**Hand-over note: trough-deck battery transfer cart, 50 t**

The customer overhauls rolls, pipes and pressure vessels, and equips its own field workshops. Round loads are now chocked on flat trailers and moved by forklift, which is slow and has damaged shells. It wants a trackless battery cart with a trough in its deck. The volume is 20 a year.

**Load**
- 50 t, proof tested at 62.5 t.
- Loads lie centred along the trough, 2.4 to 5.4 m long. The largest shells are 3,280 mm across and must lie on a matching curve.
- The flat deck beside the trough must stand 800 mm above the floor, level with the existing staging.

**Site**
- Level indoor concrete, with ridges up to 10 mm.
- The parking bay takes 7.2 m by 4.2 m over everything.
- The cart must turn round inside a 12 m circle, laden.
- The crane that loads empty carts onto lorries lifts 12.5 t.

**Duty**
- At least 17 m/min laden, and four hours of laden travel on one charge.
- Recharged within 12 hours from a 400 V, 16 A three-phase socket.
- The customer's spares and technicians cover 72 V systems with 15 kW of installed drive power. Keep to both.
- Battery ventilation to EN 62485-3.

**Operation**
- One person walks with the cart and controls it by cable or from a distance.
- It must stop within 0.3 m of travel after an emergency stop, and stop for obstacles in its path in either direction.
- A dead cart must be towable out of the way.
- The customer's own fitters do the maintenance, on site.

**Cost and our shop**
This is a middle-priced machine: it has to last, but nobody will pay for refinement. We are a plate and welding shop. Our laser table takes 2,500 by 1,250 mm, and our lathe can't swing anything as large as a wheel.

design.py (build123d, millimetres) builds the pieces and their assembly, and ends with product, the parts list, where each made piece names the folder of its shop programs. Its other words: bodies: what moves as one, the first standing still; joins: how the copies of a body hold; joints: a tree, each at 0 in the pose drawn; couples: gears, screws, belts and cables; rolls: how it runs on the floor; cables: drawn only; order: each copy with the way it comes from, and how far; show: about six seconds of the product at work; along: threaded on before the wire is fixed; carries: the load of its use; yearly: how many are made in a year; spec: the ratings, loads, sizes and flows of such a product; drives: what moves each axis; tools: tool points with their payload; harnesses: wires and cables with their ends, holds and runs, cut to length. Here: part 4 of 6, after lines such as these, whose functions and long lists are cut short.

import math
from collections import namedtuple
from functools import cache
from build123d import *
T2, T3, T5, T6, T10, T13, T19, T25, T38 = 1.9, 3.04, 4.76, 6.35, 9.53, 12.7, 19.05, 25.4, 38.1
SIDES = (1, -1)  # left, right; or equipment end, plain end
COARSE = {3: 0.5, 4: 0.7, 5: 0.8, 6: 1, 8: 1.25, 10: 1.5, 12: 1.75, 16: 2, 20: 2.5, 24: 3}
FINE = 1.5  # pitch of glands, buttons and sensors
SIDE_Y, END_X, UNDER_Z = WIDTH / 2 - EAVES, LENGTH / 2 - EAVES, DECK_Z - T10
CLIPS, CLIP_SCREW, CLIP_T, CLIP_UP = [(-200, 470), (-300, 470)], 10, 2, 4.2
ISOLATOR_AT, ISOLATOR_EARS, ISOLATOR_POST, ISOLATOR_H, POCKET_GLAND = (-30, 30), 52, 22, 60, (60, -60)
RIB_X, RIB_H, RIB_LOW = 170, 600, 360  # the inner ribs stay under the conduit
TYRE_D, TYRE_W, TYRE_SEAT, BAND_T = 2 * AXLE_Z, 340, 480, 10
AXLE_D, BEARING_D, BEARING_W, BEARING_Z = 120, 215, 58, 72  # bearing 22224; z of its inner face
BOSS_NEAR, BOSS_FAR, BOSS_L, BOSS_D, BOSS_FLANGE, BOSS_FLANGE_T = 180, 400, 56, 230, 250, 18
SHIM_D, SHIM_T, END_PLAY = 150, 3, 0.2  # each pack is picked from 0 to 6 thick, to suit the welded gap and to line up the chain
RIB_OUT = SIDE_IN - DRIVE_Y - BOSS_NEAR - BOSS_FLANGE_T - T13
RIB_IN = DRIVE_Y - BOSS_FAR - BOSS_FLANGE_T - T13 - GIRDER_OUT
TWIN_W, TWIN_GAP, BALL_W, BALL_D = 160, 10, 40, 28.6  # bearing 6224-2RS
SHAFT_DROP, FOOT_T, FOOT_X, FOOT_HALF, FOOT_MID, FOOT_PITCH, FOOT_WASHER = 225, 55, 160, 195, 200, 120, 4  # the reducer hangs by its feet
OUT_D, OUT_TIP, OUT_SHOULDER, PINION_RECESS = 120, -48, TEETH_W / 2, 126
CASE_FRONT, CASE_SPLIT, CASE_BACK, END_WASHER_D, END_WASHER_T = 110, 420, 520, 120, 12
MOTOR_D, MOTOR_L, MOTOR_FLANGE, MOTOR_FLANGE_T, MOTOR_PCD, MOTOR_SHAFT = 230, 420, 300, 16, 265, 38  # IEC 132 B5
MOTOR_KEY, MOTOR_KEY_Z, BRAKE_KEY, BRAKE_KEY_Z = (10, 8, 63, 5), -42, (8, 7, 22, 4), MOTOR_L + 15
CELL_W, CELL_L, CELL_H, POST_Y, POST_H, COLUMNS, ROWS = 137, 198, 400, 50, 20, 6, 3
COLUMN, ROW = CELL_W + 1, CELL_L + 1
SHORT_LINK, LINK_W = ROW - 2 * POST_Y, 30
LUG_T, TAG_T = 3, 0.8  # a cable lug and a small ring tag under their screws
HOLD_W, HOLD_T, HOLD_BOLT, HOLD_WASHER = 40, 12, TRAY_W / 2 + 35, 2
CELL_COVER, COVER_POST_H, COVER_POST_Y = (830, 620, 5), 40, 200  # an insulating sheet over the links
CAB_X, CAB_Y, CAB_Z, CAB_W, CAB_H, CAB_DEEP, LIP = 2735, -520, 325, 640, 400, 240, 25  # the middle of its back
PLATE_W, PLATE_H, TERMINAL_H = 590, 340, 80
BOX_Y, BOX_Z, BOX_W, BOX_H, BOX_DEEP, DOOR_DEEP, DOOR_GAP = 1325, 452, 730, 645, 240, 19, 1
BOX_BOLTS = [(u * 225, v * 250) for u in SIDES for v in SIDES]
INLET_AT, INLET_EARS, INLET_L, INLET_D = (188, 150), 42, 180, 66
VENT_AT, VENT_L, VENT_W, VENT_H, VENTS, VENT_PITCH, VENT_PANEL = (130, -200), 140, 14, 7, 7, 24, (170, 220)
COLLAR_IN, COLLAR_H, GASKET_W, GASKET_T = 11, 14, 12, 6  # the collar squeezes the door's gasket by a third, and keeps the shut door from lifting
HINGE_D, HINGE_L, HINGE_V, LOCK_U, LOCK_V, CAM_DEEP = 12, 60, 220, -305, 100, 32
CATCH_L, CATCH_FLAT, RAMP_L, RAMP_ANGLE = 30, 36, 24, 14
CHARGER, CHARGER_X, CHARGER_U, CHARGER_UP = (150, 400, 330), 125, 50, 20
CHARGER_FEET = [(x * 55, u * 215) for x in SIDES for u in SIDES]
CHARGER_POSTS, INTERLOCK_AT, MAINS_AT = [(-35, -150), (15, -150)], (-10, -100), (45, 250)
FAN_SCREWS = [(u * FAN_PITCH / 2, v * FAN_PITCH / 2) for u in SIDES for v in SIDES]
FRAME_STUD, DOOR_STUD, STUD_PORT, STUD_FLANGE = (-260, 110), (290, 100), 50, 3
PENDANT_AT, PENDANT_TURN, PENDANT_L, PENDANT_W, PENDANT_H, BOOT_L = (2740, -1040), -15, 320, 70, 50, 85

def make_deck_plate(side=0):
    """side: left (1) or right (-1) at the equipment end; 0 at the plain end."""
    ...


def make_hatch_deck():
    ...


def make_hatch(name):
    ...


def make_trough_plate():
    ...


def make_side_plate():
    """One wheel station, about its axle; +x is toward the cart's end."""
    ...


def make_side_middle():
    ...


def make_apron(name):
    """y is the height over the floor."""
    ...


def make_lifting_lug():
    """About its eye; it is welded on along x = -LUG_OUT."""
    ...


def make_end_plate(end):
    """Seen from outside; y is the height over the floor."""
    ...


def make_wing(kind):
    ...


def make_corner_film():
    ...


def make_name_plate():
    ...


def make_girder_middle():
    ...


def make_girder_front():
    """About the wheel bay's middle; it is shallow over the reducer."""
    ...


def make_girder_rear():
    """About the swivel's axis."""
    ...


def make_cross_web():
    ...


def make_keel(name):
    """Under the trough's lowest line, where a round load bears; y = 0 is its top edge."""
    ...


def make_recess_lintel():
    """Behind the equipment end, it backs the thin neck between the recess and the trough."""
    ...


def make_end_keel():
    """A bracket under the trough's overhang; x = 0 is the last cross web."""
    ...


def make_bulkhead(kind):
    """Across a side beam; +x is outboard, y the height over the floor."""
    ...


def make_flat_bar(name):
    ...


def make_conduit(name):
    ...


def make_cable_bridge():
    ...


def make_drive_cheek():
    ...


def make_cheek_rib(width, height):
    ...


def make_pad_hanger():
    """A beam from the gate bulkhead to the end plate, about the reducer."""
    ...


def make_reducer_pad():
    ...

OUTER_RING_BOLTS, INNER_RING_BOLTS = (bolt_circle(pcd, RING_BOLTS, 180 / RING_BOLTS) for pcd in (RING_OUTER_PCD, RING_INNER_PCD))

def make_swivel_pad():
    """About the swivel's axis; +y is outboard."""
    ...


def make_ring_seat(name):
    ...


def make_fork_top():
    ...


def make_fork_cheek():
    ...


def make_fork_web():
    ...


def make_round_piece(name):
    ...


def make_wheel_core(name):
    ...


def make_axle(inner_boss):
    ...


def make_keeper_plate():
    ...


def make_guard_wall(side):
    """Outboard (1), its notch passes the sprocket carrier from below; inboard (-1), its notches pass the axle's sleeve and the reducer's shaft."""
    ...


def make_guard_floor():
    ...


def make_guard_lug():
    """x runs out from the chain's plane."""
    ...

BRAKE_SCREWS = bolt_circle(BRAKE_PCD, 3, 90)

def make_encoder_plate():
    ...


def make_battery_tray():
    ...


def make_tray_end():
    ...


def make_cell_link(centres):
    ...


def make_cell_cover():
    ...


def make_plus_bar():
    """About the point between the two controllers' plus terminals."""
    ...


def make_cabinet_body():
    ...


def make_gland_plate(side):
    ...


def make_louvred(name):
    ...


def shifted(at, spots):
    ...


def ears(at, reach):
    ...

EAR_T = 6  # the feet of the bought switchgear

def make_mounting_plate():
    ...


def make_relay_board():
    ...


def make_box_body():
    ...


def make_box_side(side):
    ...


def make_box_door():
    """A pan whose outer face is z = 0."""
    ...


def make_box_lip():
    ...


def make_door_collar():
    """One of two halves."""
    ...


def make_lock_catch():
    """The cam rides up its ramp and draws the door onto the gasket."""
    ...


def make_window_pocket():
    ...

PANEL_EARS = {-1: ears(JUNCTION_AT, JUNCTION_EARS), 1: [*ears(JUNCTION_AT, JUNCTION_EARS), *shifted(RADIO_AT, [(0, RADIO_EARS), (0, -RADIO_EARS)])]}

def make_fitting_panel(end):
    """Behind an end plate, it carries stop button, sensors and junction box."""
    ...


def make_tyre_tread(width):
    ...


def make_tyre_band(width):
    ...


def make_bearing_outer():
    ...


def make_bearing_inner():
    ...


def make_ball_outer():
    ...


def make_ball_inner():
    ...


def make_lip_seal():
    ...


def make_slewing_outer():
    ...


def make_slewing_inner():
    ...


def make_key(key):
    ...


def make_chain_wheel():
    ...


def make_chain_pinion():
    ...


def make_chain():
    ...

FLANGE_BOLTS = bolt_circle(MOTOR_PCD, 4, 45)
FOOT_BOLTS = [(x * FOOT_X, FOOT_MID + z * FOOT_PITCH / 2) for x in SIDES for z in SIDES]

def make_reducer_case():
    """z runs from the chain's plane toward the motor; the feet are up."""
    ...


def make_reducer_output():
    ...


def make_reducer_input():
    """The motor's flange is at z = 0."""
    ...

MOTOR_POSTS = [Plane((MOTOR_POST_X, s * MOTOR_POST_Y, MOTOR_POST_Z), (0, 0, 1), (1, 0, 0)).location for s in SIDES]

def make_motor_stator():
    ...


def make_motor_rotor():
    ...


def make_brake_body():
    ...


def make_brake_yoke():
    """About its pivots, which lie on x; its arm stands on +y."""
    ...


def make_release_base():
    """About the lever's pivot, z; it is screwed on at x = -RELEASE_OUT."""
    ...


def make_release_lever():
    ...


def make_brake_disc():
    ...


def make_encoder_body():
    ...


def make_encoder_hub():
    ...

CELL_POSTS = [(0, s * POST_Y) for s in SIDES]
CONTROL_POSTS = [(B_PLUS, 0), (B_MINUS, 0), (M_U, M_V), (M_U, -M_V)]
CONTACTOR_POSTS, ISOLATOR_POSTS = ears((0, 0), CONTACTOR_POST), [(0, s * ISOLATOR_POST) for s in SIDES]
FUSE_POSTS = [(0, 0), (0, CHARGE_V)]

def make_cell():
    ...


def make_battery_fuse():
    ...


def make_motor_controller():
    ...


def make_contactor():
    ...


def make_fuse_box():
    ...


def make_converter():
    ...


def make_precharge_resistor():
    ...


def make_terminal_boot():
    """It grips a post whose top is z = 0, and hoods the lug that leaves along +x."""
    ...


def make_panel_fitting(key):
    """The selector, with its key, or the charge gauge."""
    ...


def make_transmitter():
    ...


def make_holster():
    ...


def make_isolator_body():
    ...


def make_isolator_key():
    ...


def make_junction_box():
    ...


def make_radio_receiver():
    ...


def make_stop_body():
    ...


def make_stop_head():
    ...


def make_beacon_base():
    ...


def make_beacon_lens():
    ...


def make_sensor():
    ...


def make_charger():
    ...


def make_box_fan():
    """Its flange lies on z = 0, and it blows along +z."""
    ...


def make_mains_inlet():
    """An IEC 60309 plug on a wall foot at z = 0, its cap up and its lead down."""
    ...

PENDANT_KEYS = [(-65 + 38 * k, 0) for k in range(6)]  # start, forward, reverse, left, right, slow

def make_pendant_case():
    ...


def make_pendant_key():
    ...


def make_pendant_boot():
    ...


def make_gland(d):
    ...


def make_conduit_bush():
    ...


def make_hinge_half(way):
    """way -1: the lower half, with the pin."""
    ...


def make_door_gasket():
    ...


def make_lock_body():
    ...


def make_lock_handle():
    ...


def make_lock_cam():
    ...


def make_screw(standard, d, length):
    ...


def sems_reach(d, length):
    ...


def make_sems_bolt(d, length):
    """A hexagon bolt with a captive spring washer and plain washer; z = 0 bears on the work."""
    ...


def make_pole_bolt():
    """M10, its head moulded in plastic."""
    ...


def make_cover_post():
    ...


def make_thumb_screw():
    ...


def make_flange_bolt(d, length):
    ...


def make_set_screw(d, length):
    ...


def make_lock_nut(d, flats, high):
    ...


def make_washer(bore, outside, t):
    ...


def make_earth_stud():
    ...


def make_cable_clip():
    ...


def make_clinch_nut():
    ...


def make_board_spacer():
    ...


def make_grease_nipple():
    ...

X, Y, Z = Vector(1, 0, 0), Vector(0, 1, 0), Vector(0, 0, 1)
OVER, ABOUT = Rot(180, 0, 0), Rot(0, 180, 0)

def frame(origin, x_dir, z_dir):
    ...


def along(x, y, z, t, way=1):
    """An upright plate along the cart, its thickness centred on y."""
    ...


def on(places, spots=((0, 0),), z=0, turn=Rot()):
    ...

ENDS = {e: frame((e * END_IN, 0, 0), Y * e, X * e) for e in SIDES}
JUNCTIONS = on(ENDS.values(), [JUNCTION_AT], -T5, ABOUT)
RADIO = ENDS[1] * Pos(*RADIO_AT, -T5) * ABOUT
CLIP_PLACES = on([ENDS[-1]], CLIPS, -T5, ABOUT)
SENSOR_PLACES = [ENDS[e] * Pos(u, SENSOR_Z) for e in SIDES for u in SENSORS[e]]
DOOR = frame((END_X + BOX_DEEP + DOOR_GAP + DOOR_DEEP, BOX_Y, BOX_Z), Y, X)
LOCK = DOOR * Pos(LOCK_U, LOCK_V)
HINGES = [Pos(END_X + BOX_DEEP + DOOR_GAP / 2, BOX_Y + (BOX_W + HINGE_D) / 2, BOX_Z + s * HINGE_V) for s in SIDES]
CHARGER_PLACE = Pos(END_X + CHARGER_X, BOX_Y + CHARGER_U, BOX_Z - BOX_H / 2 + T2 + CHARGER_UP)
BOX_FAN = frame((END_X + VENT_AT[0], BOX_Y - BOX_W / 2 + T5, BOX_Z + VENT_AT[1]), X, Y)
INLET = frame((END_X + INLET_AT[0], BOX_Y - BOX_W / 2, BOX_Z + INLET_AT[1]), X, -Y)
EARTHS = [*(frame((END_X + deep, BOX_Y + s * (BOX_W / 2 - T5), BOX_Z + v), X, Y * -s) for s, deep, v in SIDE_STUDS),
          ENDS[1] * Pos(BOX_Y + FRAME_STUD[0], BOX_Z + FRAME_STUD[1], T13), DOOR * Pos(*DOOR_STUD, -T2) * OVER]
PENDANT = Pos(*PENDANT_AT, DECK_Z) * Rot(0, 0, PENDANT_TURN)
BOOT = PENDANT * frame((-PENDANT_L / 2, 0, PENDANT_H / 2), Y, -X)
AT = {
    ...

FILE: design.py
    "Sensor nut": on(SENSOR_PLACES, z=-T5, turn=OVER),
    "Junction box": JUNCTIONS,
    "Radio receiver": [RADIO],
    "Fitting screw": [place for e in SIDES for place in on([ENDS[e]], PANEL_EARS[e], -T5 - EAR_T, OVER)],
    "Cable clip": CLIP_PLACES,
    "Clip screw": on(CLIP_PLACES, [(0, CLIP_SCREW)], CLIP_T),
    # charger box
    "Box body": [along(END_X, BOX_Y, BOX_Z, 0)],
    "Hinge side": [along(END_X, BOX_Y + (BOX_W - T5) / 2, BOX_Z, T5)],
    "Inlet side": [along(END_X, BOX_Y - (BOX_W - T5) / 2, BOX_Z, T5)],
    "Vent panel": [frame((END_X + VENT_AT[0], BOX_Y + s * BOX_W / 2, BOX_Z + VENT_AT[1]), X * -s, Y * s) for s in SIDES],
    "Box lip": on([DOOR], ears((0, 0), (BOX_W - T5 - LIP) / 2), -DOOR_DEEP - DOOR_GAP - T2),
    "Door collar": [DOOR * Pos(0, 0, COLLAR_H / 2 - DOOR_DEEP - DOOR_GAP) * Rot(0, 0, angle) for angle in (0, 180)],
    "Lock catch": [DOOR * frame((T5 + (CATCH_L - BOX_W) / 2, LOCK_V, T3 / 2 - CAM_DEEP), Y, X)],
    "Box nut": on([CHARGER_PLACE], CHARGER_FEET, -CHARGER_UP - T2, OVER),
    "Box bolt": on([ENDS[1]], shifted((BOX_Y, BOX_Z), BOX_BOLTS), T13 + T2),
    "Box door": [DOOR],
    "Door gasket": on([DOOR], z=-T2 - GASKET_T),
    "Hinge pin": HINGES,
    "Hinge barrel": HINGES,
    "Lock body": [LOCK],
    "Lock handle": [LOCK],
    "Lock cam": [LOCK],
    "Lock nut": on([LOCK], z=-T2, turn=OVER),
    "Charger": [CHARGER_PLACE],
    "Charger spacer": on([CHARGER_PLACE], CHARGER_FEET, -CHARGER_UP),
    "Charger screw": on([CHARGER_PLACE], CHARGER_FEET, EAR_T),
    "Charger bolt": on([CHARGER_PLACE], CHARGER_POSTS, CHARGER[2] + 12 + LUG_T),
    "Box fan": [BOX_FAN],
    "Fan screw": on([BOX_FAN], FAN_SCREWS, EAR_T),
    "Earth stud": EARTHS,
    "Earth lock washer": on(EARTHS, z=STUD_FLANGE + TAG_T),
    "Earth nut": on(EARTHS, z=STUD_FLANGE + TAG_T + 0.7),
    "Mains inlet": [INLET],
    "Inlet screw": on([INLET], ears((0, 0), INLET_EARS), EAR_T),
    # pendant
    "Pendant": [PENDANT],
    "Pendant key": on([PENDANT], PENDANT_KEYS, PENDANT_H),
    "Pendant boot": [BOOT],
}

if __name__ == "__main__":
    assembly = Compound(children=[
        *[place * make_trough_plate() for place in AT["Trough plate"]],  # Trough plate
        *[place * make_deck_plate() for place in AT["Deck plate"]],  # Deck plate
        *[place * make_deck_plate(1) for place in AT["Left drive deck"]],  # Left drive deck
        *[place * make_deck_plate(-1) for place in AT["Right drive deck"]],  # Right drive deck
        *[place * make_hatch_deck() for place in AT["Hatch deck"]],  # Hatch deck
        *[place * make_side_plate() for place in AT["Side plate"]],  # Side plate
        *[place * make_side_middle() for place in AT["Side middle"]],  # Side middle
        *[place * make_end_plate(1) for place in AT["Equipment end plate"]],  # Equipment end plate
        *[place * make_end_plate(-1) for place in AT["Plain end plate"]],  # Plain end plate
        *[place * make_wing("plain") for place in AT["Plain wing"]],  # Plain wing
        *[place * make_wing("window") for place in AT["Window wing"]],  # Window wing
        *[place * make_wing("charger") for place in AT["Charger wing"]],  # Charger wing
        *[place * make_lifting_lug() for place in AT["Lifting lug"]],  # Lifting lug
        *[place * make_corner_film() for place in AT["Corner film"]],  # Corner film
        *[place * make_name_plate() for place in AT["Name plate"]],  # Name plate
        *[place * make_hatch("Hatch") for place in AT["Hatch"]],  # Hatch
        *[place * make_flat_bar("Hatch rib") for place in AT["Hatch rib"]],  # Hatch rib
        *[place * make_screw("ISO10642", 8, 20) for place in AT["Hatch screw"]],  # Hatch screw
        *[place * make_set_screw(10, 10) for place in AT["Hatch plug"]],  # Hatch plug
        *[place * make_hatch("Service hatch") for place in AT["Service hatch"]],  # Service hatch
        *[place * make_set_screw(10, 10) for place in AT["Service plug"]],  # Service plug
        *[place * make_girder_middle() for place in AT["Middle girder"]],  # Middle girder
        *[place * make_girder_front() for place in AT["Front girder"]],  # Front girder
        *[place * make_girder_rear() for place in AT["Rear girder"]],  # Rear girder
        *[place * make_cross_web() for place in AT["Cross web"]],  # Cross web
        *[place * make_keel("Middle keel") for place in AT["Middle keel"]],  # Middle keel
        *[place * make_keel("Short keel") for place in AT["Short keel"]],  # Short keel
        *[place * make_keel("Long keel") for place in AT["Long keel"]],  # Long keel
        *[place * make_keel("Rear keel") for place in AT["Rear keel"]],  # Rear keel
        *[place * make_keel("Swivel keel") for place in AT["Swivel keel"]],  # Swivel keel
        *[place * make_end_keel() for place in AT["End keel"]],  # End keel
        *[place * make_bulkhead("battery") for place in AT["Battery bulkhead"]],  # Battery bulkhead
        *[place * make_bulkhead("drive") for place in AT["Drive bulkhead"]],  # Drive bulkhead
        *[place * make_bulkhead("chain") for place in AT["Gate bulkhead"]],  # Gate bulkhead
        *[place * make_bulkhead("swivel") for place in AT["Swivel bulkhead"]],  # Swivel bulkhead
        *[place * make_flat_bar("Girder flange") for place in AT["Girder flange"]],  # Girder flange
        *[place * make_flat_bar("Rear flange") for place in AT["Rear flange"]],  # Rear flange
        *[place * make_flat_bar("Side flange") for place in AT["Side flange"]],  # Side flange
        *[place * make_flat_bar("Cross flange") for place in AT["Cross flange"]],  # Cross flange
        *[place * make_flat_bar("Bay flange") for place in AT["Bay flange"]],  # Bay flange
        *[place * make_flat_bar("Long ledge") for place in AT["Long ledge"]],  # Long ledge
        *[place * make_flat_bar("Short ledge") for place in AT["Short ledge"]],  # Short ledge
        *[place * make_flat_bar("Service ledge") for place in AT["Service ledge"]],  # Service ledge
        *[place * make_conduit("Main conduit") for place in AT["Main conduit"]],  # Main conduit
        *[place * make_conduit("Series conduit") for place in AT["Series conduit"]],  # Series conduit
        *[place * make_conduit("Signal conduit") for place in AT["Signal conduit"]],  # Signal conduit
        *[place * make_drive_cheek() for place in AT["Drive cheek"]],  # Drive cheek
        *[place * make_cheek_rib(RIB_OUT, RIB_H) for place in AT["Outer rib"]],  # Outer rib
        *[place * make_cheek_rib(RIB_IN, RIB_LOW) for place in AT["Inner rib"]],  # Inner rib
        *[place * make_pad_hanger() for place in AT["Pad hanger"]],  # Pad hanger
        *[place * make_reducer_pad() for place in AT["Reducer pad"]],  # Reducer pad
        *[place * make_flat_bar("Draw lug") for place in AT["Draw lug"]],  # Draw lug
        *[place * make_swivel_pad() for place in AT["Swivel pad"]],  # Swivel pad
        *[place * make_ring_seat("Pad seat") for place in AT["Pad seat"]],  # Pad seat
        *[place * make_recess_lintel() for place in AT["Recess lintel"]],  # Recess lintel
        *[place * make_flat_bar("Cabinet hanger") for place in AT["Cabinet hanger"]],  # Cabinet hanger
        *[place * make_cable_bridge() for place in AT["Cable bridge"]],  # Cable bridge
        *[place * make_battery_tray() for place in AT["Battery tray"]],  # Battery tray
        *[place * make_tray_end() for place in AT["Tray end"]],  # Tray end
        *[place * make_flat_bar("Nut strip") for place in AT["Nut strip"]],  # Nut strip
        *[place * make_flat_bar("Stand seat") for place in AT["Stand seat"]],  # Stand seat
        *[place * make_flat_bar("Apron rail") for place in AT["Apron rail"]],  # Apron rail
        *[place * make_apron("Side apron") for place in AT["Side apron"]],  # Side apron
        *[place * make_apron("End apron") for place in AT["End apron"]],  # End apron
        *[place * make_sems_bolt(10, 25) for place in AT["Apron bolt"]],  # Apron bolt
        *[place * make_slewing_outer() for place in AT["Slewing outer ring"]],  # Slewing outer ring
        *[place * make_slewing_inner() for place in AT["Slewing inner ring"]],  # Slewing inner ring
        *[place * make_screw("ISO4762", 16, 100) for place in AT["Ring screw"]],  # Ring screw
        *[place * make_screw("ISO4017", 16, 80) for place in AT["Fork bolt"]],  # Fork bolt
        *[place * make_fork_top() for place in AT["Fork top"]],  # Fork top
        *[place * make_ring_seat("Fork seat") for place in AT["Fork seat"]],  # Fork seat
        *[place * make_fork_cheek() for place in AT["Fork cheek"]],  # Fork cheek
        *[place * make_fork_web() for place in AT["Fork web"]],  # Fork web
        *[place * make_round_piece("Keeper boss") for place in AT["Keeper boss"]],  # Keeper boss
        *[place * make_round_piece("Axle boss") for place in AT["Axle boss"]],  # Axle boss
        *[place * make_axle(BOSS_FAR) for place in AT["Drive axle"]],  # Drive axle
        *[place * make_axle(BOSS_NEAR) for place in AT["Carrying axle"]],  # Carrying axle
        *[place * make_keeper_plate() for place in AT["Keeper plate"]],  # Keeper plate
        *[place * make_flange_bolt(16, 35) for place in AT["Keeper bolt"]],  # Keeper bolt
        *[place * make_washer(AXLE_D + 0.3, SHIM_D, SHIM_T) for place in AT["Shim pack"]],  # Shim pack
        *[place * make_round_piece("Centre sleeve") for place in AT["Centre sleeve"]],  # Centre sleeve
        *[place * make_round_piece("Short sleeve") for place in AT["Short sleeve"]],  # Short sleeve
        *[place * make_round_piece("Long sleeve") for place in AT["Long sleeve"]],  # Long sleeve
        *[place * make_wheel_core("Drive core") for place in AT["Drive core"]],  # Drive core
        *[place * make_wheel_core("Twin core") for place in AT["Twin core"]],  # Twin core
        *[place * make_tyre_tread(TYRE_W) for place in AT["Tyre"]],  # Tyre
        *[place * make_tyre_band(TYRE_W) for place in AT["Tyre band"]],  # Tyre band
        *[place * make_bearing_outer() for place in AT["Bearing outer ring"]],  # Bearing outer ring
        *[place * make_bearing_inner() for place in AT["Bearing inner ring"]],  # Bearing inner ring
        *[place * make_round_piece("Bearing cap") for place in AT["Bearing cap"]],  # Bearing cap
        *[place * make_lip_seal() for place in AT["Lip seal"]],  # Lip seal
        *[place * make_grease_nipple() for place in AT["Grease nipple"]],  # Grease nipple
        *[place * make_sems_bolt(12, 40) for place in AT["Cap bolt"]],  # Cap bolt
        *[place * make_tyre_tread(TWIN_W) for place in AT["Twin tyre"]],  # Twin tyre
        *[place * make_tyre_band(TWIN_W) for place in AT["Twin tyre band"]],  # Twin tyre band
        *[place * make_ball_outer() for place in AT["Ball bearing outer"]],  # Ball bearing outer
        *[place * make_ball_inner() for place in AT["Ball bearing inner"]],  # Ball bearing inner
        *[place * make_round_piece("Twin sleeve") for place in AT["Twin sleeve"]],  # Twin sleeve
        *[place * make_round_piece("Gap ring") for place in AT["Gap ring"]],  # Gap ring
        *[place * make_round_piece("Fork sleeve") for place in AT["Fork sleeve"]],  # Fork sleeve
        *[place * make_chain_wheel() for place in AT["Chain wheel"]],  # Chain wheel
        *[place * make_screw("ISO4762", 16, 55) for place in AT["Carrier screw"]],  # Carrier screw
        *[place * make_chain() for place in AT["Chain"]],  # Chain
        *[place * make_chain_pinion() for place in AT["Chain pinion"]],  # Chain pinion
        *[place * make_round_piece("End washer") for place in AT["End washer"]],  # End washer
        *[place * make_flange_bolt(20, 50) for place in AT["End bolt"]],  # End bolt
        *[place * make_reducer_case() for place in AT["Reducer case"]],  # Reducer case
        *[place * make_reducer_output() for place in AT["Reducer output"]],  # Reducer output
        *[place * make_reducer_input() for place in AT["Reducer input"]],  # Reducer input
        *[place * make_flat_bar("Clamp bar") for place in AT["Clamp bar"]],  # Clamp bar
        *[place * make_washer(25, 44, FOOT_WASHER) for place in AT["Foot washer"]],  # Foot washer
        *[place * make_screw("ISO4017", 24, 120) for place in AT["Foot bolt"]],  # Foot bolt
        *[place * make_screw("ISO4017", 20, 110) for place in AT["Draw bolt"]],  # Draw bolt
        *[place * make_lock_nut(20, 30, 18) for place in AT["Draw nut"]],  # Draw nut
        *[place * make_motor_stator() for place in AT["Motor stator"]],  # Motor stator
        *[place * make_motor_rotor() for place in AT["Motor rotor"]],  # Motor rotor
        *[place * make_key(MOTOR_KEY) for place in AT["Motor key"]],  # Motor key
        *[place * make_sems_bolt(12, 40) for place in AT["Motor bolt"]],  # Motor bolt
        *[place * make_brake_body() for place in AT["Brake body"]],  # Brake body

        *[place * make_brake_disc() for place in AT["Brake disc"]],  # Brake disc
        *[place * make_brake_yoke() for place in AT["Brake yoke"]],  # Brake yoke
        *[place * make_release_base() for place in AT["Release base"]],  # Release base
        *[place * make_release_lever() for place in AT["Release lever"]],  # Release lever
        *[place * make_sems_bolt(8, 20) for place in AT["Release bolt"]],  # Release bolt
        *[place * make_key(BRAKE_KEY) for place in AT["Brake key"]],  # Brake key
        *[place * make_encoder_plate() for place in AT["Encoder plate"]],  # Encoder plate
        *[place * make_screw("ISO4762", 8, 90) for place in AT["Brake screw"]],  # Brake screw
        *[place * make_encoder_body() for place in AT["Encoder body"]],  # Encoder body
        *[place * make_encoder_hub() for place in AT["Encoder hub"]],  # Encoder hub
        *[place * make_screw("ISO4762", 4, 8) for place in AT["Encoder screw"]],  # Encoder screw
        *[place * make_guard_wall(1) for place in AT["Chain guard"]],  # Chain guard
        *[place * make_guard_wall(-1) for place in AT["Guard cheek"]],  # Guard cheek
        *[place * make_guard_floor() for place in AT["Guard floor"]],  # Guard floor
        *[place * make_guard_lug() for place in AT["Guard lug"]],  # Guard lug
        *[place * make_sems_bolt(8, 20) for place in AT["Guard bolt"]],  # Guard bolt
        *[place * make_cell() for place in AT["Cell"]],  # Cell
        *[place * make_cell_link(SHORT_LINK) for place in AT["Short link"]],  # Short link
        *[place * make_cell_link(COLUMN) for place in AT["Long link"]],  # Long link
        *[place * make_battery_fuse() for place in AT["Battery fuse"]],  # Battery fuse
        *[place * make_pole_bolt() for place in AT["Cell bolt"]],  # Cell bolt
        *[place * make_flat_bar("Hold-down bar") for place in AT["Hold-down bar"]],  # Hold-down bar
        *[place * make_washer(8.4, 24, HOLD_WASHER) for place in AT["Hold-down washer"]],  # Hold-down washer
        *[place * make_sems_bolt(8, 35) for place in AT["Hold-down bolt"]],  # Hold-down bolt
        *[place * make_cover_post() for place in AT["Cover post"]],  # Cover post
        *[place * make_cell_cover() for place in AT["Cell cover"]],  # Cell cover
        *[place * make_thumb_screw() for place in AT["Thumb screw"]],  # Thumb screw
        *[place * make_conduit_bush() for place in AT["Conduit bush"]],  # Conduit bush
        *[place * make_cabinet_body() for place in AT["Cabinet body"]],  # Cabinet body
        *[place * make_gland_plate(1) for place in AT["Left gland plate"]],  # Left gland plate
        *[place * make_gland_plate(-1) for place in AT["Right gland plate"]],  # Right gland plate
        *[place * make_clinch_nut() for place in AT["Cabinet nut"]],  # Cabinet nut
        *[place * make_sems_bolt(10, 25) for place in AT["Cabinet bolt"]],  # Cabinet bolt
        *[place * make_louvred("Louvred cover") for place in AT["Louvred cover"]],  # Louvred cover
        *[place * make_screw("ISO7380", 5, 8) for place in AT["Cover screw"]],  # Cover screw
        *[place * make_mounting_plate() for place in AT["Mounting plate"]],  # Mounting plate
        *[place * make_screw("ISO4762", 5, 12) for place in AT["Gear screw"]],  # Gear screw
        *[place * make_screw("ISO4762", 5, 12) for place in AT["Plate screw"]],  # Plate screw
        *[place * make_motor_controller() for place in AT["Motor controller"]],  # Motor controller
        *[place * make_contactor() for place in AT["Contactor"]],  # Contactor
        *[place * make_fuse_box() for place in AT["Fuse box"]],  # Fuse box
        *[place * make_converter() for place in AT["Converter"]],  # Converter
        *[place * make_precharge_resistor() for place in AT["Precharge resistor"]],  # Precharge resistor
        *[place * make_screw("ISO4762", 3, 8) for place in AT["Resistor screw"]],  # Resistor screw
        *[place * make_screw("ISO4762", 4, 6) for place in AT["Precharge screw"]],  # Precharge screw
        *[place * make_plus_bar() for place in AT["Plus bar"]],  # Plus bar
        *[place * make_flat_bar("Minus bar") for place in AT["Minus bar"]],  # Minus bar
        *[place * make_flat_bar("Feed bar") for place in AT["Feed bar"]],  # Feed bar
        *[place * make_sems_bolt(8, 20) for place in AT["Bar bolt"]],  # Bar bolt
        *[place * make_sems_bolt(8, 25) for place in AT["Lug bolt"]],  # Lug bolt
        *[place * make_sems_bolt(8, 20) for place in AT["Motor lug bolt"]],  # Motor lug bolt
        *[place * make_terminal_boot() for place in AT["Motor boot"]],  # Motor boot
        *[place * make_screw("ISO4762", 4, 6) for place in AT["Return screw"]],  # Return screw
        *[place * make_screw("ISO4762", 6, 10) for place in AT["Charge screw"]],  # Charge screw
        *[place * make_relay_board() for place in AT["Relay board"]],  # Relay board
        *[place * make_board_spacer() for place in AT["Board spacer"]],  # Board spacer
        *[place * make_screw("ISO4762", 3, 16) for place in AT["Board screw"]],  # Board screw
        *[place * make_gland(12) for place in AT["Gland M12"]],  # Gland M12
        *[place * make_gland(16) for place in AT["Gland M16"]],  # Gland M16
        *[place * make_gland(20) for place in AT["Gland M20"]],  # Gland M20
        *[place * make_gland(25) for place in AT["Gland M25"]],  # Gland M25
        *[place * make_window_pocket() for place in AT["Window pocket"]],  # Window pocket
        *[place * make_screw("ISO4762", 5, 10) for place in AT["Pocket screw"]],  # Pocket screw
        *[place * make_isolator_body() for place in AT["Isolator"]],  # Isolator
        *[place * make_isolator_key() for place in AT["Isolator key"]],  # Isolator key
        *[place * make_screw("ISO4762", 5, 16) for place in AT["Isolator screw"]],  # Isolator screw
        *[place * make_lock_nut(5, 8, 4.7) for place in AT["Isolator nut"]],  # Isolator nut
        *[place * make_sems_bolt(10, 25) for place in AT["Isolator bolt"]],  # Isolator bolt
        *[place * make_terminal_boot() for place in AT["Isolator boot"]],  # Isolator boot
        *[place * make_panel_fitting(True) for place in AT["Selector"]],  # Selector
        *[place * make_panel_fitting(False) for place in AT["Charge gauge"]],  # Charge gauge
        *[place * make_lock_nut(22, 27, 5) for place in AT["Pocket nut"]],  # Pocket nut
        *[place * make_holster() for place in AT["Holster"]],  # Holster
        *[place * make_screw("ISO4762", 4, 10) for place in AT["Holster screw"]],  # Holster screw
        *[place * make_transmitter() for place in AT["Radio transmitter"]],  # Radio transmitter
        *[place * make_fitting_panel(1) for place in AT["Front panel"]],  # Front panel
        *[place * make_fitting_panel(-1) for place in AT["Rear panel"]],  # Rear panel
        *[place * make_screw("ISO4762", 5, 10) for place in AT["Panel screw"]],  # Panel screw
        *[place * make_stop_body() for place in AT["Stop button"]],  # Stop button
        *[place * make_stop_head() for place in AT["Stop head"]],  # Stop head
        *[place * make_beacon_base() for place in AT["Beacon base"]],  # Beacon base
        *[place * make_beacon_lens() for place in AT["Beacon lens"]],  # Beacon lens
        *[place * make_lock_nut(22, 27, 5) for place in AT["Panel nut"]],  # Panel nut
        *[place * make_sensor() for place in AT["Sensor"]],  # Sensor
        *[place * make_lock_nut(30, 36, 5) for place in AT["Sensor nut"]],  # Sensor nut
        *[place * make_junction_box() for place in AT["Junction box"]],  # Junction box
        *[place * make_radio_receiver() for place in AT["Radio receiver"]],  # Radio receiver
        *[place * make_screw("ISO4762", 4, 10) for place in AT["Fitting screw"]],  # Fitting screw
        *[place * make_cable_clip() for place in AT["Cable clip"]],  # Cable clip
        *[place * make_screw("ISO4762", 4, 6) for place in AT["Clip screw"]],  # Clip screw
        *[place * make_box_body() for place in AT["Box body"]],  # Box body
        *[place * make_box_side(1) for place in AT["Hinge side"]],  # Hinge side
        *[place * make_box_side(-1) for place in AT["Inlet side"]],  # Inlet side
        *[place * make_louvred("Vent panel") for place in AT["Vent panel"]],  # Vent panel
        *[place * make_box_lip() for place in AT["Box lip"]],  # Box lip
        *[place * make_door_collar() for place in AT["Door collar"]],  # Door collar
        *[place * make_lock_catch() for place in AT["Lock catch"]],  # Lock catch
        *[place * make_clinch_nut() for place in AT["Box nut"]],  # Box nut
        *[place * make_sems_bolt(10, 20) for place in AT["Box bolt"]],  # Box bolt
        *[place * make_box_door() for place in AT["Box door"]],  # Box door
        *[place * make_door_gasket() for place in AT["Door gasket"]],  # Door gasket
        *[place * make_hinge_half(-1) for place in AT["Hinge pin"]],  # Hinge pin
        *[place * make_hinge_half(1) for place in AT["Hinge barrel"]],  # Hinge barrel
        *[place * make_lock_body() for place in AT["Lock body"]],  # Lock body
        *[place * make_lock_handle() for place in AT["Lock handle"]],  # Lock handle
        *[place * make_lock_cam() for place in AT["Lock cam"]],  # Lock cam
        *[place * make_lock_nut(19, 22, 2.5) for place in AT["Lock nut"]],  # Lock nut
        *[place * make_charger() for place in AT["Charger"]],  # Charger
        *[place * make_washer(5.3, 12, CHARGER_UP) for place in AT["Charger spacer"]],  # Charger spacer
        *[place * make_screw("ISO4762", 5, 30) for place in AT["Charger screw"]],  # Charger screw
        *[place * make_sems_bolt(8, 20) for place in AT["Charger bolt"]],  # Charger bolt
        *[place * make_box_fan() for place in AT["Box fan"]],  # Box fan
        *[place * make_screw("ISO4762", 4, 10) for place in AT["Fan screw"]],  # Fan screw
        *[place * make_earth_stud() for place in AT["Earth stud"]],  # Earth stud
        *[place * make_washer(6.4, 11, 0.7) for place in AT["Earth lock washer"]],  # Earth lock washer
        *[place * make_lock_nut(6, 10, 5.2) for place in AT["Earth nut"]],  # Earth nut
        *[place * make_mains_inlet() for place in AT["Mains inlet"]],  # Mains inlet
        *[place * make_screw("ISO4762", 4, 10) for place in AT["Inlet screw"]],  # Inlet screw
        *[place * make_pendant_case() for place in AT["Pendant"]],  # Pendant
        *[place * make_pendant_key() for place in AT["Pendant key"]],  # Pendant key
        *[place * make_pendant_boot() for place in AT["Pendant boot"]],  # Pendant boot
    ])

# ================================================================ the product
S235, S355, C45, CRMO, DC01 = "mild steel S235", "structural steel S355", "steel C45", "alloy steel 42CrMo4", "steel DC01"
YELLOW, PRIMER, GREY, BLUE, BLACKENED = "#f5a800 paint", "#2a2624 paint", "#c4c0b2 paint", "#1f6a96 paint", "blackened steel"


def made(name, material, finish):
    return {"folder": name.lower().replace(" ", "_").replace("-", "_"), "material": material, "finish": finish}


def bought(what, material, finish, grams, threads=None):
    return {"bought": what, "material": material, "finish": finish, "grams": grams} | ({"threads": threads} if threads else {})


def spot(place, x=0, y=0, z=0):
    return [round(v, 3) for v in (place * Pos(x, y, z)).position]


def way(place, x=0, y=0, z=1):
    return [round(v, 6) for v in (place * Pos(x, y, z)).position - place.position]


def thread(outside, d, pitch, start, end):
    return {"male": outside, "d": d, "pitch": pitch, "from": start, "to": end}


def male(d, pitch, z0, z1):
    return [thread(True, d, pitch, [0, 0, z0], [0, 0, z1])]


def female(spots, d, z0, z1, pitch=0):
    return [thread(False, d, pitch or COARSE[d], [x, y, z0], [x, y, z1]) for x, y in spots]


def sems_bolt(d, length, grams):
    return bought(f"hex bolt M{d} x {length} with captive spring and plain washers, class 8.8, GB/T 9074.17", "steel", "zinc steel", grams, male(d, COARSE[d], 0, -sems_reach(d, length)))


def flange_bolt(d, length, grams):
    return bought(f"serrated hex flange bolt M{d} x {length}, class 10.9, DIN 6921", "steel", "zinc steel", grams, male(d, COARSE[d], 0, -length))


def every(*names):
    return [f"{name}-{k + 1}" for name in names for k in range(len(AT[name]))]


def share(k, *names, of=2):
    """The k-th of equal shares of these pieces' copies: 0 is the left one."""
    return [copy for name in names for count in [len(AT[name]) // of] for copy in every(name)[k * count:(k + 1) * count]]


def place_of(copy):
    name, _, number = copy.rpartition("-")
    return AT[name][int(number) - 1]


PIECES = {
    # deck and skirt
    "Trough plate": made("Trough plate", S235, YELLOW),
    "Deck plate": made("Deck plate", S355, YELLOW),
    "Left drive deck": made("Left drive deck", S235, YELLOW),
    "Right drive deck": made("Right drive deck", S235, YELLOW),
    "Hatch deck": made("Hatch deck", S235, YELLOW),
    "Side plate": made("Side plate", S355, YELLOW),
    "Side middle": made("Side middle", S235, YELLOW),
    "Equipment end plate": made("Equipment end plate", S235, YELLOW),
    "Plain end plate": made("Plain end plate", S235, YELLOW),
    "Plain wing": made("Plain wing", S235, YELLOW),
    "Window wing": made("Window wing", S235, YELLOW),
    "Charger wing": made("Charger wing", S235, YELLOW),
    "Lifting lug": made("Lifting lug", S355, YELLOW),
    "Corner film": made("Corner film", "PET", "#9dbdec plastic"),
    "Name plate": made("Name plate", "aluminium 5052-H32", "grey anodised aluminium"),
    "Hatch": made("Hatch", S235, YELLOW),
    "Hatch rib": made("Hatch rib", S235, PRIMER),
    "Hatch screw": {"bought": "ISO10642 M8x20"},
    "Hatch plug": {"bought": "ISO4026 M10x10"},
    "Service hatch": made("Service hatch", S235, YELLOW),
    "Service plug": {"bought": "ISO4026 M10x10"},
    # frame
    "Middle girder": made("Middle girder", S235, PRIMER),
    "Front girder": made("Front girder", S235, PRIMER),
    "Rear girder": made("Rear girder", S355, PRIMER),
    "Cross web": made("Cross web", S235, PRIMER),
    "Middle keel": made("Middle keel", S235, PRIMER),
    "Short keel": made("Short keel", S235, PRIMER),
    "Long keel": made("Long keel", S235, PRIMER),
    "Rear keel": made("Rear keel", S235, PRIMER),
    "Swivel keel": made("Swivel keel", S235, PRIMER),
    "End keel": made("End keel", S235, PRIMER),
    "Battery bulkhead": made("Battery bulkhead", S235, PRIMER),
    "Drive bulkhead": made("Drive bulkhead", S235, PRIMER),
    "Gate bulkhead": made("Gate bulkhead", S235, PRIMER),
    "Swivel bulkhead": made("Swivel bulkhead", S355, PRIMER),
    "Girder flange": made("Girder flange", S235, PRIMER),
    "Rear flange": made("Rear flange", S235, PRIMER),
    "Side flange": made("Side flange", S235, PRIMER),
    "Cross flange": made("Cross flange", S235, PRIMER),
    "Bay flange": made("Bay flange", S355, PRIMER),
    "Long ledge": made("Long ledge", S235, PRIMER),
    "Short ledge": made("Short ledge", S235, PRIMER),
    "Service ledge": made("Service ledge", S235, PRIMER),
    "Main conduit": made("Main conduit", S235, PRIMER),
    "Series conduit": made("Series conduit", S235, PRIMER),
    "Signal conduit": made("Signal conduit", S235, PRIMER),
    "Drive cheek": made("Drive cheek", S355, PRIMER),
    "Outer rib": made("Outer rib", S235, PRIMER),
    "Inner rib": made("Inner rib", S235, PRIMER),
    "Pad hanger": made("Pad hanger", S235, PRIMER),
    "Reducer pad": made("Reducer pad", S355, PRIMER),
    "Draw lug": made("Draw lug", S235, PRIMER),
    "Swivel pad": made("Swivel pad", S355, PRIMER),
    "Pad seat": made("Pad seat", S355, PRIMER),
    "Recess lintel": made("Recess lintel", S355, PRIMER),
    "Cabinet hanger": made("Cabinet hanger", S235, PRIMER),
    "Cable bridge": made("Cable bridge", S235, PRIMER),
    "Battery tray": made("Battery tray", S235, PRIMER),
    "Tray end": made("Tray end", S235, PRIMER),
    "Nut strip": made("Nut strip", S235, PRIMER),
    "Stand seat": made("Stand seat", S235, PRIMER),
    "Apron rail": made("Apron rail", S235, YELLOW),
    "Side apron": made("Side apron", "rubber", "black rubber"),
    "End apron": made("End apron", "rubber", "black rubber"),
    "Apron bolt": sems_bolt(10, 25, 30),
    # swivels
    "Slewing outer ring": bought("four-point slewing ring bearing 010.25.355.12, 448 x 262 x 70, centring spigots, 20 holes a ring, the inner ones tapped M16, sealed, static 970 kN", "bearing steel", "blackened steel", 24000),
    "Slewing inner ring": bought("four-point slewing ring bearing 010.25.355.12, 448 x 262 x 70, centring spigots, 20 holes a ring, the inner ones tapped M16, sealed, static 970 kN", "bearing steel", "ground steel", 23000, female(INNER_RING_BOLTS, 16, 0, 36)),
    "Ring screw": {"bought": "ISO4762 M16x100"},
    "Fork bolt": {"bought": "ISO4017 M16x80"},
    "Fork top": made("Fork top", S355, PRIMER),
    "Fork seat": made("Fork seat", S355, PRIMER),
    "Fork cheek": made("Fork cheek", S355, PRIMER),
    "Fork web": made("Fork web", S355, PRIMER),
    # wheels
    "Keeper boss": made("Keeper boss", S355, PRIMER),
    "Axle boss": made("Axle boss", S355, PRIMER),
    "Drive axle": made("Drive axle", CRMO, "ground steel"),
    "Carrying axle": made("Carrying axle", CRMO, "ground steel"),
    "Keeper plate": made("Keeper plate", S235, PRIMER),
    "Keeper bolt": flange_bolt(16, 35, 105),
    "Shim pack": bought("pack of shim washers 120 x 150, DIN 988, about 3 thick", "steel", "steel", 148),
    "Centre sleeve": made("Centre sleeve", C45, BLACKENED),
    "Short sleeve": made("Short sleeve", C45, BLACKENED),
    "Long sleeve": made("Long sleeve", C45, BLACKENED),
    "Drive core": made("Drive core", "ductile iron", PRIMER),
    "Twin core": made("Twin core", "ductile iron", PRIMER),
    "Tyre": bought("press-on tyre 600 x 340 x 480, polyurethane 95 Shore A on a steel band, 212 kN at 20 m/min", "polyurethane", "#4a2018 rubber", 34200),
    "Tyre band": bought("press-on tyre 600 x 340 x 480, polyurethane 95 Shore A on a steel band, 212 kN at 20 m/min", "steel", "blackened steel", 40900),
    "Bearing outer ring": bought("spherical roller bearing 22224, 120 x 215 x 58, static 765 kN", "bearing steel", "ground steel", 3400),
    "Bearing inner ring": bought("spherical roller bearing 22224, 120 x 215 x 58, static 765 kN", "bearing steel", "ground steel", 5400),
    "Bearing cap": made("Bearing cap", C45, BLACKENED),
    "Lip seal": bought("rotary shaft seal 140 x 170 x 12, type A, nbr", "rubber", "black rubber", 190),
    "Grease nipple": bought("button-head lubricating nipple, head 22, M20 x 1.5", "zinc steel", "zinc steel", 58, male(20, FINE, -10, 0)),
    "Cap bolt": sems_bolt(12, 40, 56),
    "Twin tyre": bought("press-on tyre 600 x 160 x 480, polyurethane 95 Shore A on a steel band, 100 kN at 20 m/min", "polyurethane", "#4a2018 rubber", 15600),
    "Twin tyre band": bought("press-on tyre 600 x 160 x 480, polyurethane 95 Shore A on a steel band, 100 kN at 20 m/min", "steel", "blackened steel", 19200),
    "Ball bearing outer": bought("sealed deep groove ball bearing 6224-2RS C3, 120 x 215 x 40, static 118 kN", "bearing steel", "ground steel", 2500),
    "Ball bearing inner": bought("sealed deep groove ball bearing 6224-2RS C3, 120 x 215 x 40, static 118 kN", "bearing steel", "ground steel", 2800),
    "Twin sleeve": made("Twin sleeve", C45, BLACKENED),
    "Gap ring": made("Gap ring", C45, BLACKENED),
    "Fork sleeve": made("Fork sleeve", C45, BLACKENED),
    # drives
    "Chain wheel": bought("triplex sprocket 28B-3, 31 teeth, hardened, finish bored, recessed and drilled, spigot 292", "steel C45", "steel", 47000),
    "Carrier screw": {"bought": "ISO4762 M16x55"},
    "Chain": bought("roller chain 28B-3, triplex, 52 pitches, 530 kN", "steel", "grey steel", 60000),
    "Chain pinion": bought("triplex sprocket 28B-3, 14 teeth, hardened, splined ISO 14 10 x 92 x 102", "steel C45", "steel", 17900),
    "End washer": made("End washer", C45, BLACKENED),
    "End bolt": flange_bolt(20, 50, 216),
    "Reducer case": bought("three-stage planetary gear reducer 64:1, 12500 N m, 110 kN overhung, splined shaft, foot mounted, IEC 132 B5 input", "cast iron", BLUE, 125000,
                           female(FLANGE_BOLTS, 12, CASE_BACK, CASE_BACK - 26) + [thread(False, 24, COARSE[24], [x, SHAFT_DROP, z], [x, SHAFT_DROP - FOOT_T + 3, z]) for x, z in FOOT_BOLTS]),
    "Reducer output": bought("three-stage planetary gear reducer 64:1, 12500 N m, 110 kN overhung, splined shaft, foot mounted, IEC 132 B5 input", "steel", "ground steel", 45000, female([(0, 0)], 20, OUT_TIP, OUT_TIP + 42)),
    "Reducer input": bought("three-stage planetary gear reducer 64:1, 12500 N m, 110 kN overhung, splined shaft, foot mounted, IEC 132 B5 input", "steel", "ground steel", 2600),
    "Clamp bar": made("Clamp bar", S355, "zinc steel"),
    "Foot washer": {"bought": "ISO7089 M24"},
    "Foot bolt": {"bought": "ISO4017 M24x120"},
    "Draw bolt": {"bought": "ISO4017 M20x110"},
    "Draw nut": {"bought": "ISO4032 M20"},
    "Motor stator": bought("permanent-magnet DC traction motor 72 V 7.5 kW 1500 rpm, 125 A, 325 A for 30 s, with PTC thermistor, IEC 132 B5", "steel", BLUE, 58000, female(BRAKE_SCREWS, 8, MOTOR_L, MOTOR_L - 24) + [thread(False, 8, COARSE[8], spot(p), spot(p, z=-20)) for p in MOTOR_POSTS]),
    "Motor rotor": bought("permanent-magnet DC traction motor 72 V 7.5 kW 1500 rpm, 125 A, 325 A for 30 s, with PTC thermistor, IEC 132 B5", "steel", "steel", 27000),
    "Motor key": bought("parallel key DIN6885 A 10 x 8 x 63, steel C45", "steel C45", "steel", 38),
    "Motor bolt": sems_bolt(12, 40, 56),
    "Brake body": bought("spring-applied disc brake 60 N m, coil 72 V 50 W, bore 30, with hand release", "steel", "zinc steel", 5220),
    "Brake disc": bought("spring-applied disc brake 60 N m, coil 72 V 50 W, bore 30, with hand release", "steel", "blackened steel", 580),
    "Brake yoke": bought("spring-applied disc brake 60 N m, coil 72 V 50 W, bore 30, with hand release", "steel", "zinc steel", 360),
    "Release base": bought("over-centre hand lever for a pull wire, stroke 20, with adjuster", "steel", "zinc steel", 360),
    "Release lever": bought("over-centre hand lever for a pull wire, stroke 20, with adjuster", "steel", "red paint", 400),
    "Release bolt": sems_bolt(8, 20, 15),
    "Brake key": bought("parallel key DIN6885 A 8 x 7 x 22, steel C45", "steel C45", "steel", 9),
    "Encoder plate": made("Encoder plate", S235, "zinc steel"),
    "Brake screw": {"bought": "ISO4762 M8x90"},
    "Encoder body": bought("hollow-shaft incremental encoder 58 mm, bore 12 with clamp ring, 1024 pulses, M12 socket", "aluminium", "black paint", 240),
    "Encoder hub": bought("hollow-shaft incremental encoder 58 mm, bore 12 with clamp ring, 1024 pulses, M12 socket", "steel", "steel", 60),
    "Encoder screw": {"bought": "ISO4762 M4x8"},
    "Chain guard": made("Chain guard", S235, PRIMER),
    "Guard cheek": made("Guard cheek", S235, PRIMER),
    "Guard floor": made("Guard floor", S235, PRIMER),
    "Guard lug": made("Guard lug", S235, PRIMER),
    "Guard bolt": sems_bolt(8, 20, 15),
    # battery
    "Cell": bought("sealed lead-acid traction battery cell 2 V 500 Ah, 198 x 137 x 400", "PP", "grey plastic", 30000, female(CELL_POSTS, 10, CELL_H + POST_H, CELL_H + POST_H - 22)),
    "Short link": made("Short link", "copper", "black paint"),
    "Long link": made("Long link", "copper", "black paint"),
    "Battery fuse": bought("bolt-on battery fuse 250 A, 150 V DC", "ceramic", "white plastic", 240),
    "Cell bolt": bought("pole bolt M10 x 20 with insulated head and thread patch", "steel", "black plastic", 26, male(10, COARSE[10], 0, -20)),
    "Hold-down bar": made("Hold-down bar", "phenolic laminate", "#6b4226 plastic"),
    "Hold-down washer": bought("wide washer 8.4 x 24 x 2", "steel", "zinc steel", 6),
    "Hold-down bolt": sems_bolt(8, 35, 20),
    "Cover post": bought("hex stand-off M6 x 40, male and female, nylon", "PA6", "white plastic", 6.5, male(6, COARSE[6], 0, -10) + female([(0, 0)], 6, COVER_POST_H, COVER_POST_H - 14)),
    "Cell cover": made("Cell cover", "PP", "white plastic"),
    "Thumb screw": bought("knurled thumb screw M6 x 16, nylon", "PA6", "black plastic", 3, male(6, COARSE[6], 0, -16)),
    "Conduit bush": bought("push-in conduit end bush 25, ribbed, nylon", "PA6", "black plastic", 4),
    # control cabinet
    "Cabinet body": made("Cabinet body", DC01, GREY),
    "Left gland plate": made("Left gland plate", S235, GREY),
    "Right gland plate": made("Right gland plate", S235, GREY),
    "Cabinet nut": {"bought": "CLINCH M5"},
    "Cabinet bolt": sems_bolt(10, 25, 30),
    "Louvred cover": made("Louvred cover", DC01, GREY),
    "Cover screw": {"bought": "ISO7380 M5x8"},
    "Mounting plate": made("Mounting plate", "aluminium 6061-T6", "aluminium"),
    "Gear screw": {"bought": "ISO4762 M5x12"},
    "Plate screw": {"bought": "ISO4762 M5x12"},
    "Motor controller": bought("four-quadrant DC motor controller 72 V, 150 A, 350 A peak, with stall cut-out, brake output, ready contact, encoder and thermistor inputs", "aluminium", "black plastic", 2900, female(CONTROL_POSTS, 8, TERMINAL_H, TERMINAL_H - 22)),
    "Contactor": bought("DC line contactor 96 V 300 A, coil 24 V 13 W, with mirror contact", "PBT-GF30", "black plastic", 900, female(CONTACTOR_POSTS, 8, TERMINAL_H, TERMINAL_H - 22)),
    "Fuse box": bought("two-way fuse box 125 V DC, with 125 V DC 10 kA fuses 80 A (charger) and 5 A (converter, precharge)", "PBT-GF30", "grey plastic", 380, female(FUSE_POSTS, 8, TERMINAL_H, TERMINAL_H - 22)),
    "Converter": bought("isolated DC-DC converter 72 V to 24 V 60 W", "aluminium", "aluminium", 290),
    "Precharge resistor": bought("aluminium-housed wirewound resistor 470 ohm 50 W, with leads", "aluminium", "aluminium", 32),
    "Resistor screw": {"bought": "ISO4762 M3x8"},
    "Precharge screw": {"bought": "ISO4762 M4x6"},
    "Plus bar": made("Plus bar", "copper", "tin"),
    "Minus bar": made("Minus bar", "copper", "tin"),
    "Feed bar": made("Feed bar", "copper", "tin"),
    "Bar bolt": sems_bolt(8, 20, 15),
    "Lug bolt": sems_bolt(8, 25, 17),
    "Motor lug bolt": sems_bolt(8, 20, 15),
    "Motor boot": bought("insulating terminal boot for a 25 post, EPDM", "rubber EPDM", "black rubber", 16),
    "Return screw": {"bought": "ISO4762 M4x6"},
    "Charge screw": {"bought": "ISO4762 M6x10"},
    "Relay board": made("Relay board", "FR4", "green"),
    "Board spacer": bought("spacer sleeve 3.2 x 6 x 9, nylon", "PA6", "white plastic", 0.2),
    "Board screw": {"bought": "ISO4762 M3x16"},
    "Gland M12": bought("cable gland M12 x 1.5, black nylon, for a tapped hole", "PA6", "black plastic", 4, male(12, FINE, 0, -8)),
    "Gland M16": bought("cable gland M16 x 1.5, black nylon, for a tapped hole", "PA6", "black plastic", 7, male(16, FINE, 0, -8)),
    "Gland M20": bought("cable gland M20 x 1.5, black nylon, for a tapped hole", "PA6", "black plastic", 13, male(20, FINE, 0, -8)),
    "Gland M25": bought("cable gland M25 x 1.5, black nylon, for a tapped hole", "PA6", "black plastic", 21, male(25, FINE, 0, -8)),
    # window and end fittings
    "Window pocket": made("Window pocket", S235, PRIMER),
    "Pocket screw": {"bought": "ISO4762 M5x10"},
    "Isolator": bought("battery isolator switch 96 V 350 A, with removable key", "PBT-GF30", "black plastic", 520, female(ISOLATOR_POSTS, 10, ISOLATOR_H, ISOLATOR_H - 22)),
    "Isolator key": bought("battery isolator switch 96 V 350 A, with removable key", "PA6", "red plastic", 35),
    "Isolator screw": {"bought": "ISO4762 M5x16"},
    "Isolator nut": {"bought": "ISO4032 M5"},
    "Isolator bolt": sems_bolt(10, 25, 30),
    "Isolator boot": bought("insulating terminal boot for a 25 post, EPDM", "rubber EPDM", "black rubber", 16),
    "Selector": bought("key selector switch 22 mm, two positions, three changeover contacts, 24 V 3 A, sealed, with leads", "PA6", "black plastic", 45, male(22, FINE, 0, -16)),
    "Charge gauge": bought("state-of-charge gauge 22 mm for 72 V lead-acid, sealed, with leads", "PC", "black plastic", 25, male(22, FINE, 0, -16)),
    "Pocket nut": bought("hex lock nut M22x1.5, 27 across flats, 5 high", "brass", "nickel", 10, female([(0, 0)], 22, 0, 5, FINE)),
    "Holster": bought("wall holster for a hand transmitter", "ABS", "black plastic", 65),
    "Holster screw": {"bought": "ISO4762 M4x10"},
    "Radio transmitter": bought("cordless hand transmitter of the radio remote, six keys and stop", "ABS", "black plastic", 280),
    "Front panel": made("Front panel", S235, PRIMER),
    "Rear panel": made("Rear panel", S235, PRIMER),
    "Panel screw": {"bought": "ISO4762 M5x10"},
    "Stop button": bought("emergency stop mushroom button 22 mm, head 40, twist release, 2 NC, 24 V 3 A", "PA6", "black plastic", 31, male(22, FINE, 0, -16)),
    "Stop head": bought("emergency stop mushroom button 22 mm, head 40, twist release, 2 NC, 24 V 3 A", "PA6", "#a01810 plastic", 14),
    "Beacon base": bought("LED beacon with sounder 24 V 4 W, 80 mm, 100 dB, M22x1.5 stud", "PC", "#70120e plastic", 140, male(22, FINE, 0, -30)),
    "Beacon lens": bought("LED beacon with sounder 24 V 4 W, 80 mm, 100 dB, M22x1.5 stud", "PC", "#b81c14 plastic", 70),
    "Panel nut": bought("hex lock nut M22x1.5, 27 across flats, 5 high", "brass", "nickel", 10, female([(0, 0)], 22, 0, 5, FINE)),
    "Sensor": bought("ultrasonic obstacle sensor M30, 3 m, 24 V 1 W, contact closed while clear, M12 socket", "PBT-GF30", "black plastic", 110, male(30, FINE, 0, -50)),
    "Sensor nut": bought("hex lock nut M30x1.5, 36 across flats, 5 high", "brass", "nickel", 17, female([(0, 0)], 30, 0, 5, FINE)),
    "Junction box": bought("passive M12 distribution box, five 4-pin ports, each pin on a screw terminal for the trunk, IP67", "PA6", "black plastic", 180),
    "Radio receiver": bought("industrial radio remote receiver 24 V 3 W, six relays and two stop relays", "ABS", "dark grey plastic", 480),
    "Fitting screw": {"bought": "ISO4762 M4x10"},
    "Cable clip": bought("screw-on nylon loop clip for a 5 mm cable", "PA6", "black plastic", 0.8),
    "Clip screw": {"bought": "ISO4762 M4x6"},
    # charger box
    "Box body": made("Box body", DC01, GREY),
    "Hinge side": made("Hinge side", S235, GREY),
    "Inlet side": made("Inlet side", S235, GREY),
    "Vent panel": made("Vent panel", DC01, GREY),
    "Box lip": made("Box lip", DC01, GREY),
    "Door collar": made("Door collar", DC01, GREY),
    "Lock catch": made("Lock catch", S235, GREY),
    "Box nut": {"bought": "CLINCH M5"},
    "Box bolt": sems_bolt(10, 20, 27),
    "Box door": made("Box door", DC01, GREY),
    "Door gasket": bought("self-adhesive closed-cell EPDM foam gasket strip 12 x 6", "foam", "black rubber", 29),
    "Hinge pin": bought("weld-on barrel hinge 12 x 60", "mild steel S235", GREY, 32),
    "Hinge barrel": bought("weld-on barrel hinge 12 x 60", "mild steel S235", GREY, 19),
    "Lock body": bought("quarter-turn cam lock 19 mm with T-handle, cam 45", "zinc", "#b03020 paint", 35, male(19, 1, 0, -20)),
    "Lock handle": bought("quarter-turn cam lock 19 mm with T-handle, cam 45", "zinc", "black paint", 70),
    "Lock cam": bought("quarter-turn cam lock 19 mm with T-handle, cam 45", "steel", "zinc steel", 20),
    "Lock nut": bought("hex lock nut M19x1, 22 across flats, 2.5 high", "brass", "nickel", 3, female([(0, 0)], 19, 0, 2.5, 1)),
    "Charger": bought("three-stage battery charger 400 V to 72 V 60 A, with fan, fuse, fused 400 V auxiliary terminals and interlock contact", "aluminium", "dark grey paint", 16000, female(CHARGER_POSTS, 8, CHARGER[2] + 12, CHARGER[2] - 10)),
    "Charger spacer": bought("spacer sleeve 5.3 x 12 x 20, steel", "steel", "zinc steel", 14),
    "Charger screw": {"bought": "ISO4762 M5x30"},
    "Charger bolt": sems_bolt(8, 20, 15),
    "Box fan": bought("axial cabinet fan 180 x 180 x 60, 400 V AC 40 W, 330 m3/h, 110 Pa, with thermal protector, finger guard and lead", "aluminium", "black paint", 1500),
    "Fan screw": {"bought": "ISO4762 M4x10"},
    "Earth stud": bought("flanged earthing weld stud M6 x 16", "mild steel S235", "copper", 6, male(6, COARSE[6], STUD_FLANGE, 16)),
    "Earth lock washer": bought("serrated lock washer DIN 6798 A 6.4", "spring steel", "zinc steel", 0.4),
    "Earth nut": {"bought": "ISO4032 M6"},
    "Mains inlet": bought("IEC 60309 wall inlet 16 A 400 V 3P+E, with cap", "PA6", "#e0443c plastic", 260),
    "Inlet screw": {"bought": "ISO4762 M4x10"},
    # pendant
    "Pendant": bought("pendant control station, six push buttons and emergency stop with 2 NC, IP65", "ABS", "#f03c14 plastic", 780),
    "Pendant key": bought("pendant control station, six push buttons and emergency stop with 2 NC, IP65", "ABS", "#c02a10 plastic", 6),
    "Pendant boot": bought("pendant control station, six push buttons and emergency stop with 2 NC, IP65", "rubber", "black rubber", 35),
}

# ---------------------------------------------------------------- what moves
HANDS = ("left", "right")
TWIN_NAMES = [f"{hand} {which} wheel" for hand in HANDS for which in ("outer", "inner")]
WHEEL_NAMES = [f"{hand} drive wheel" for hand in HANDS] + TWIN_NAMES
AXLES = every("Drive axle", "Carrying axle")
EARTH_PARTS = ("Earth stud", "Earth lock washer", "Earth nut")
BODIES, JOINTS, COUPLES, DRIVES, CABLES = {"frame": []}, [], [], [], []


def hinge(name, carrier, place, **more):
    return {"name": name, "type": "hinge", "on": carrier, "moves": name, "at": spot(place), "axis": [abs(v) for v in way(place)], **more}
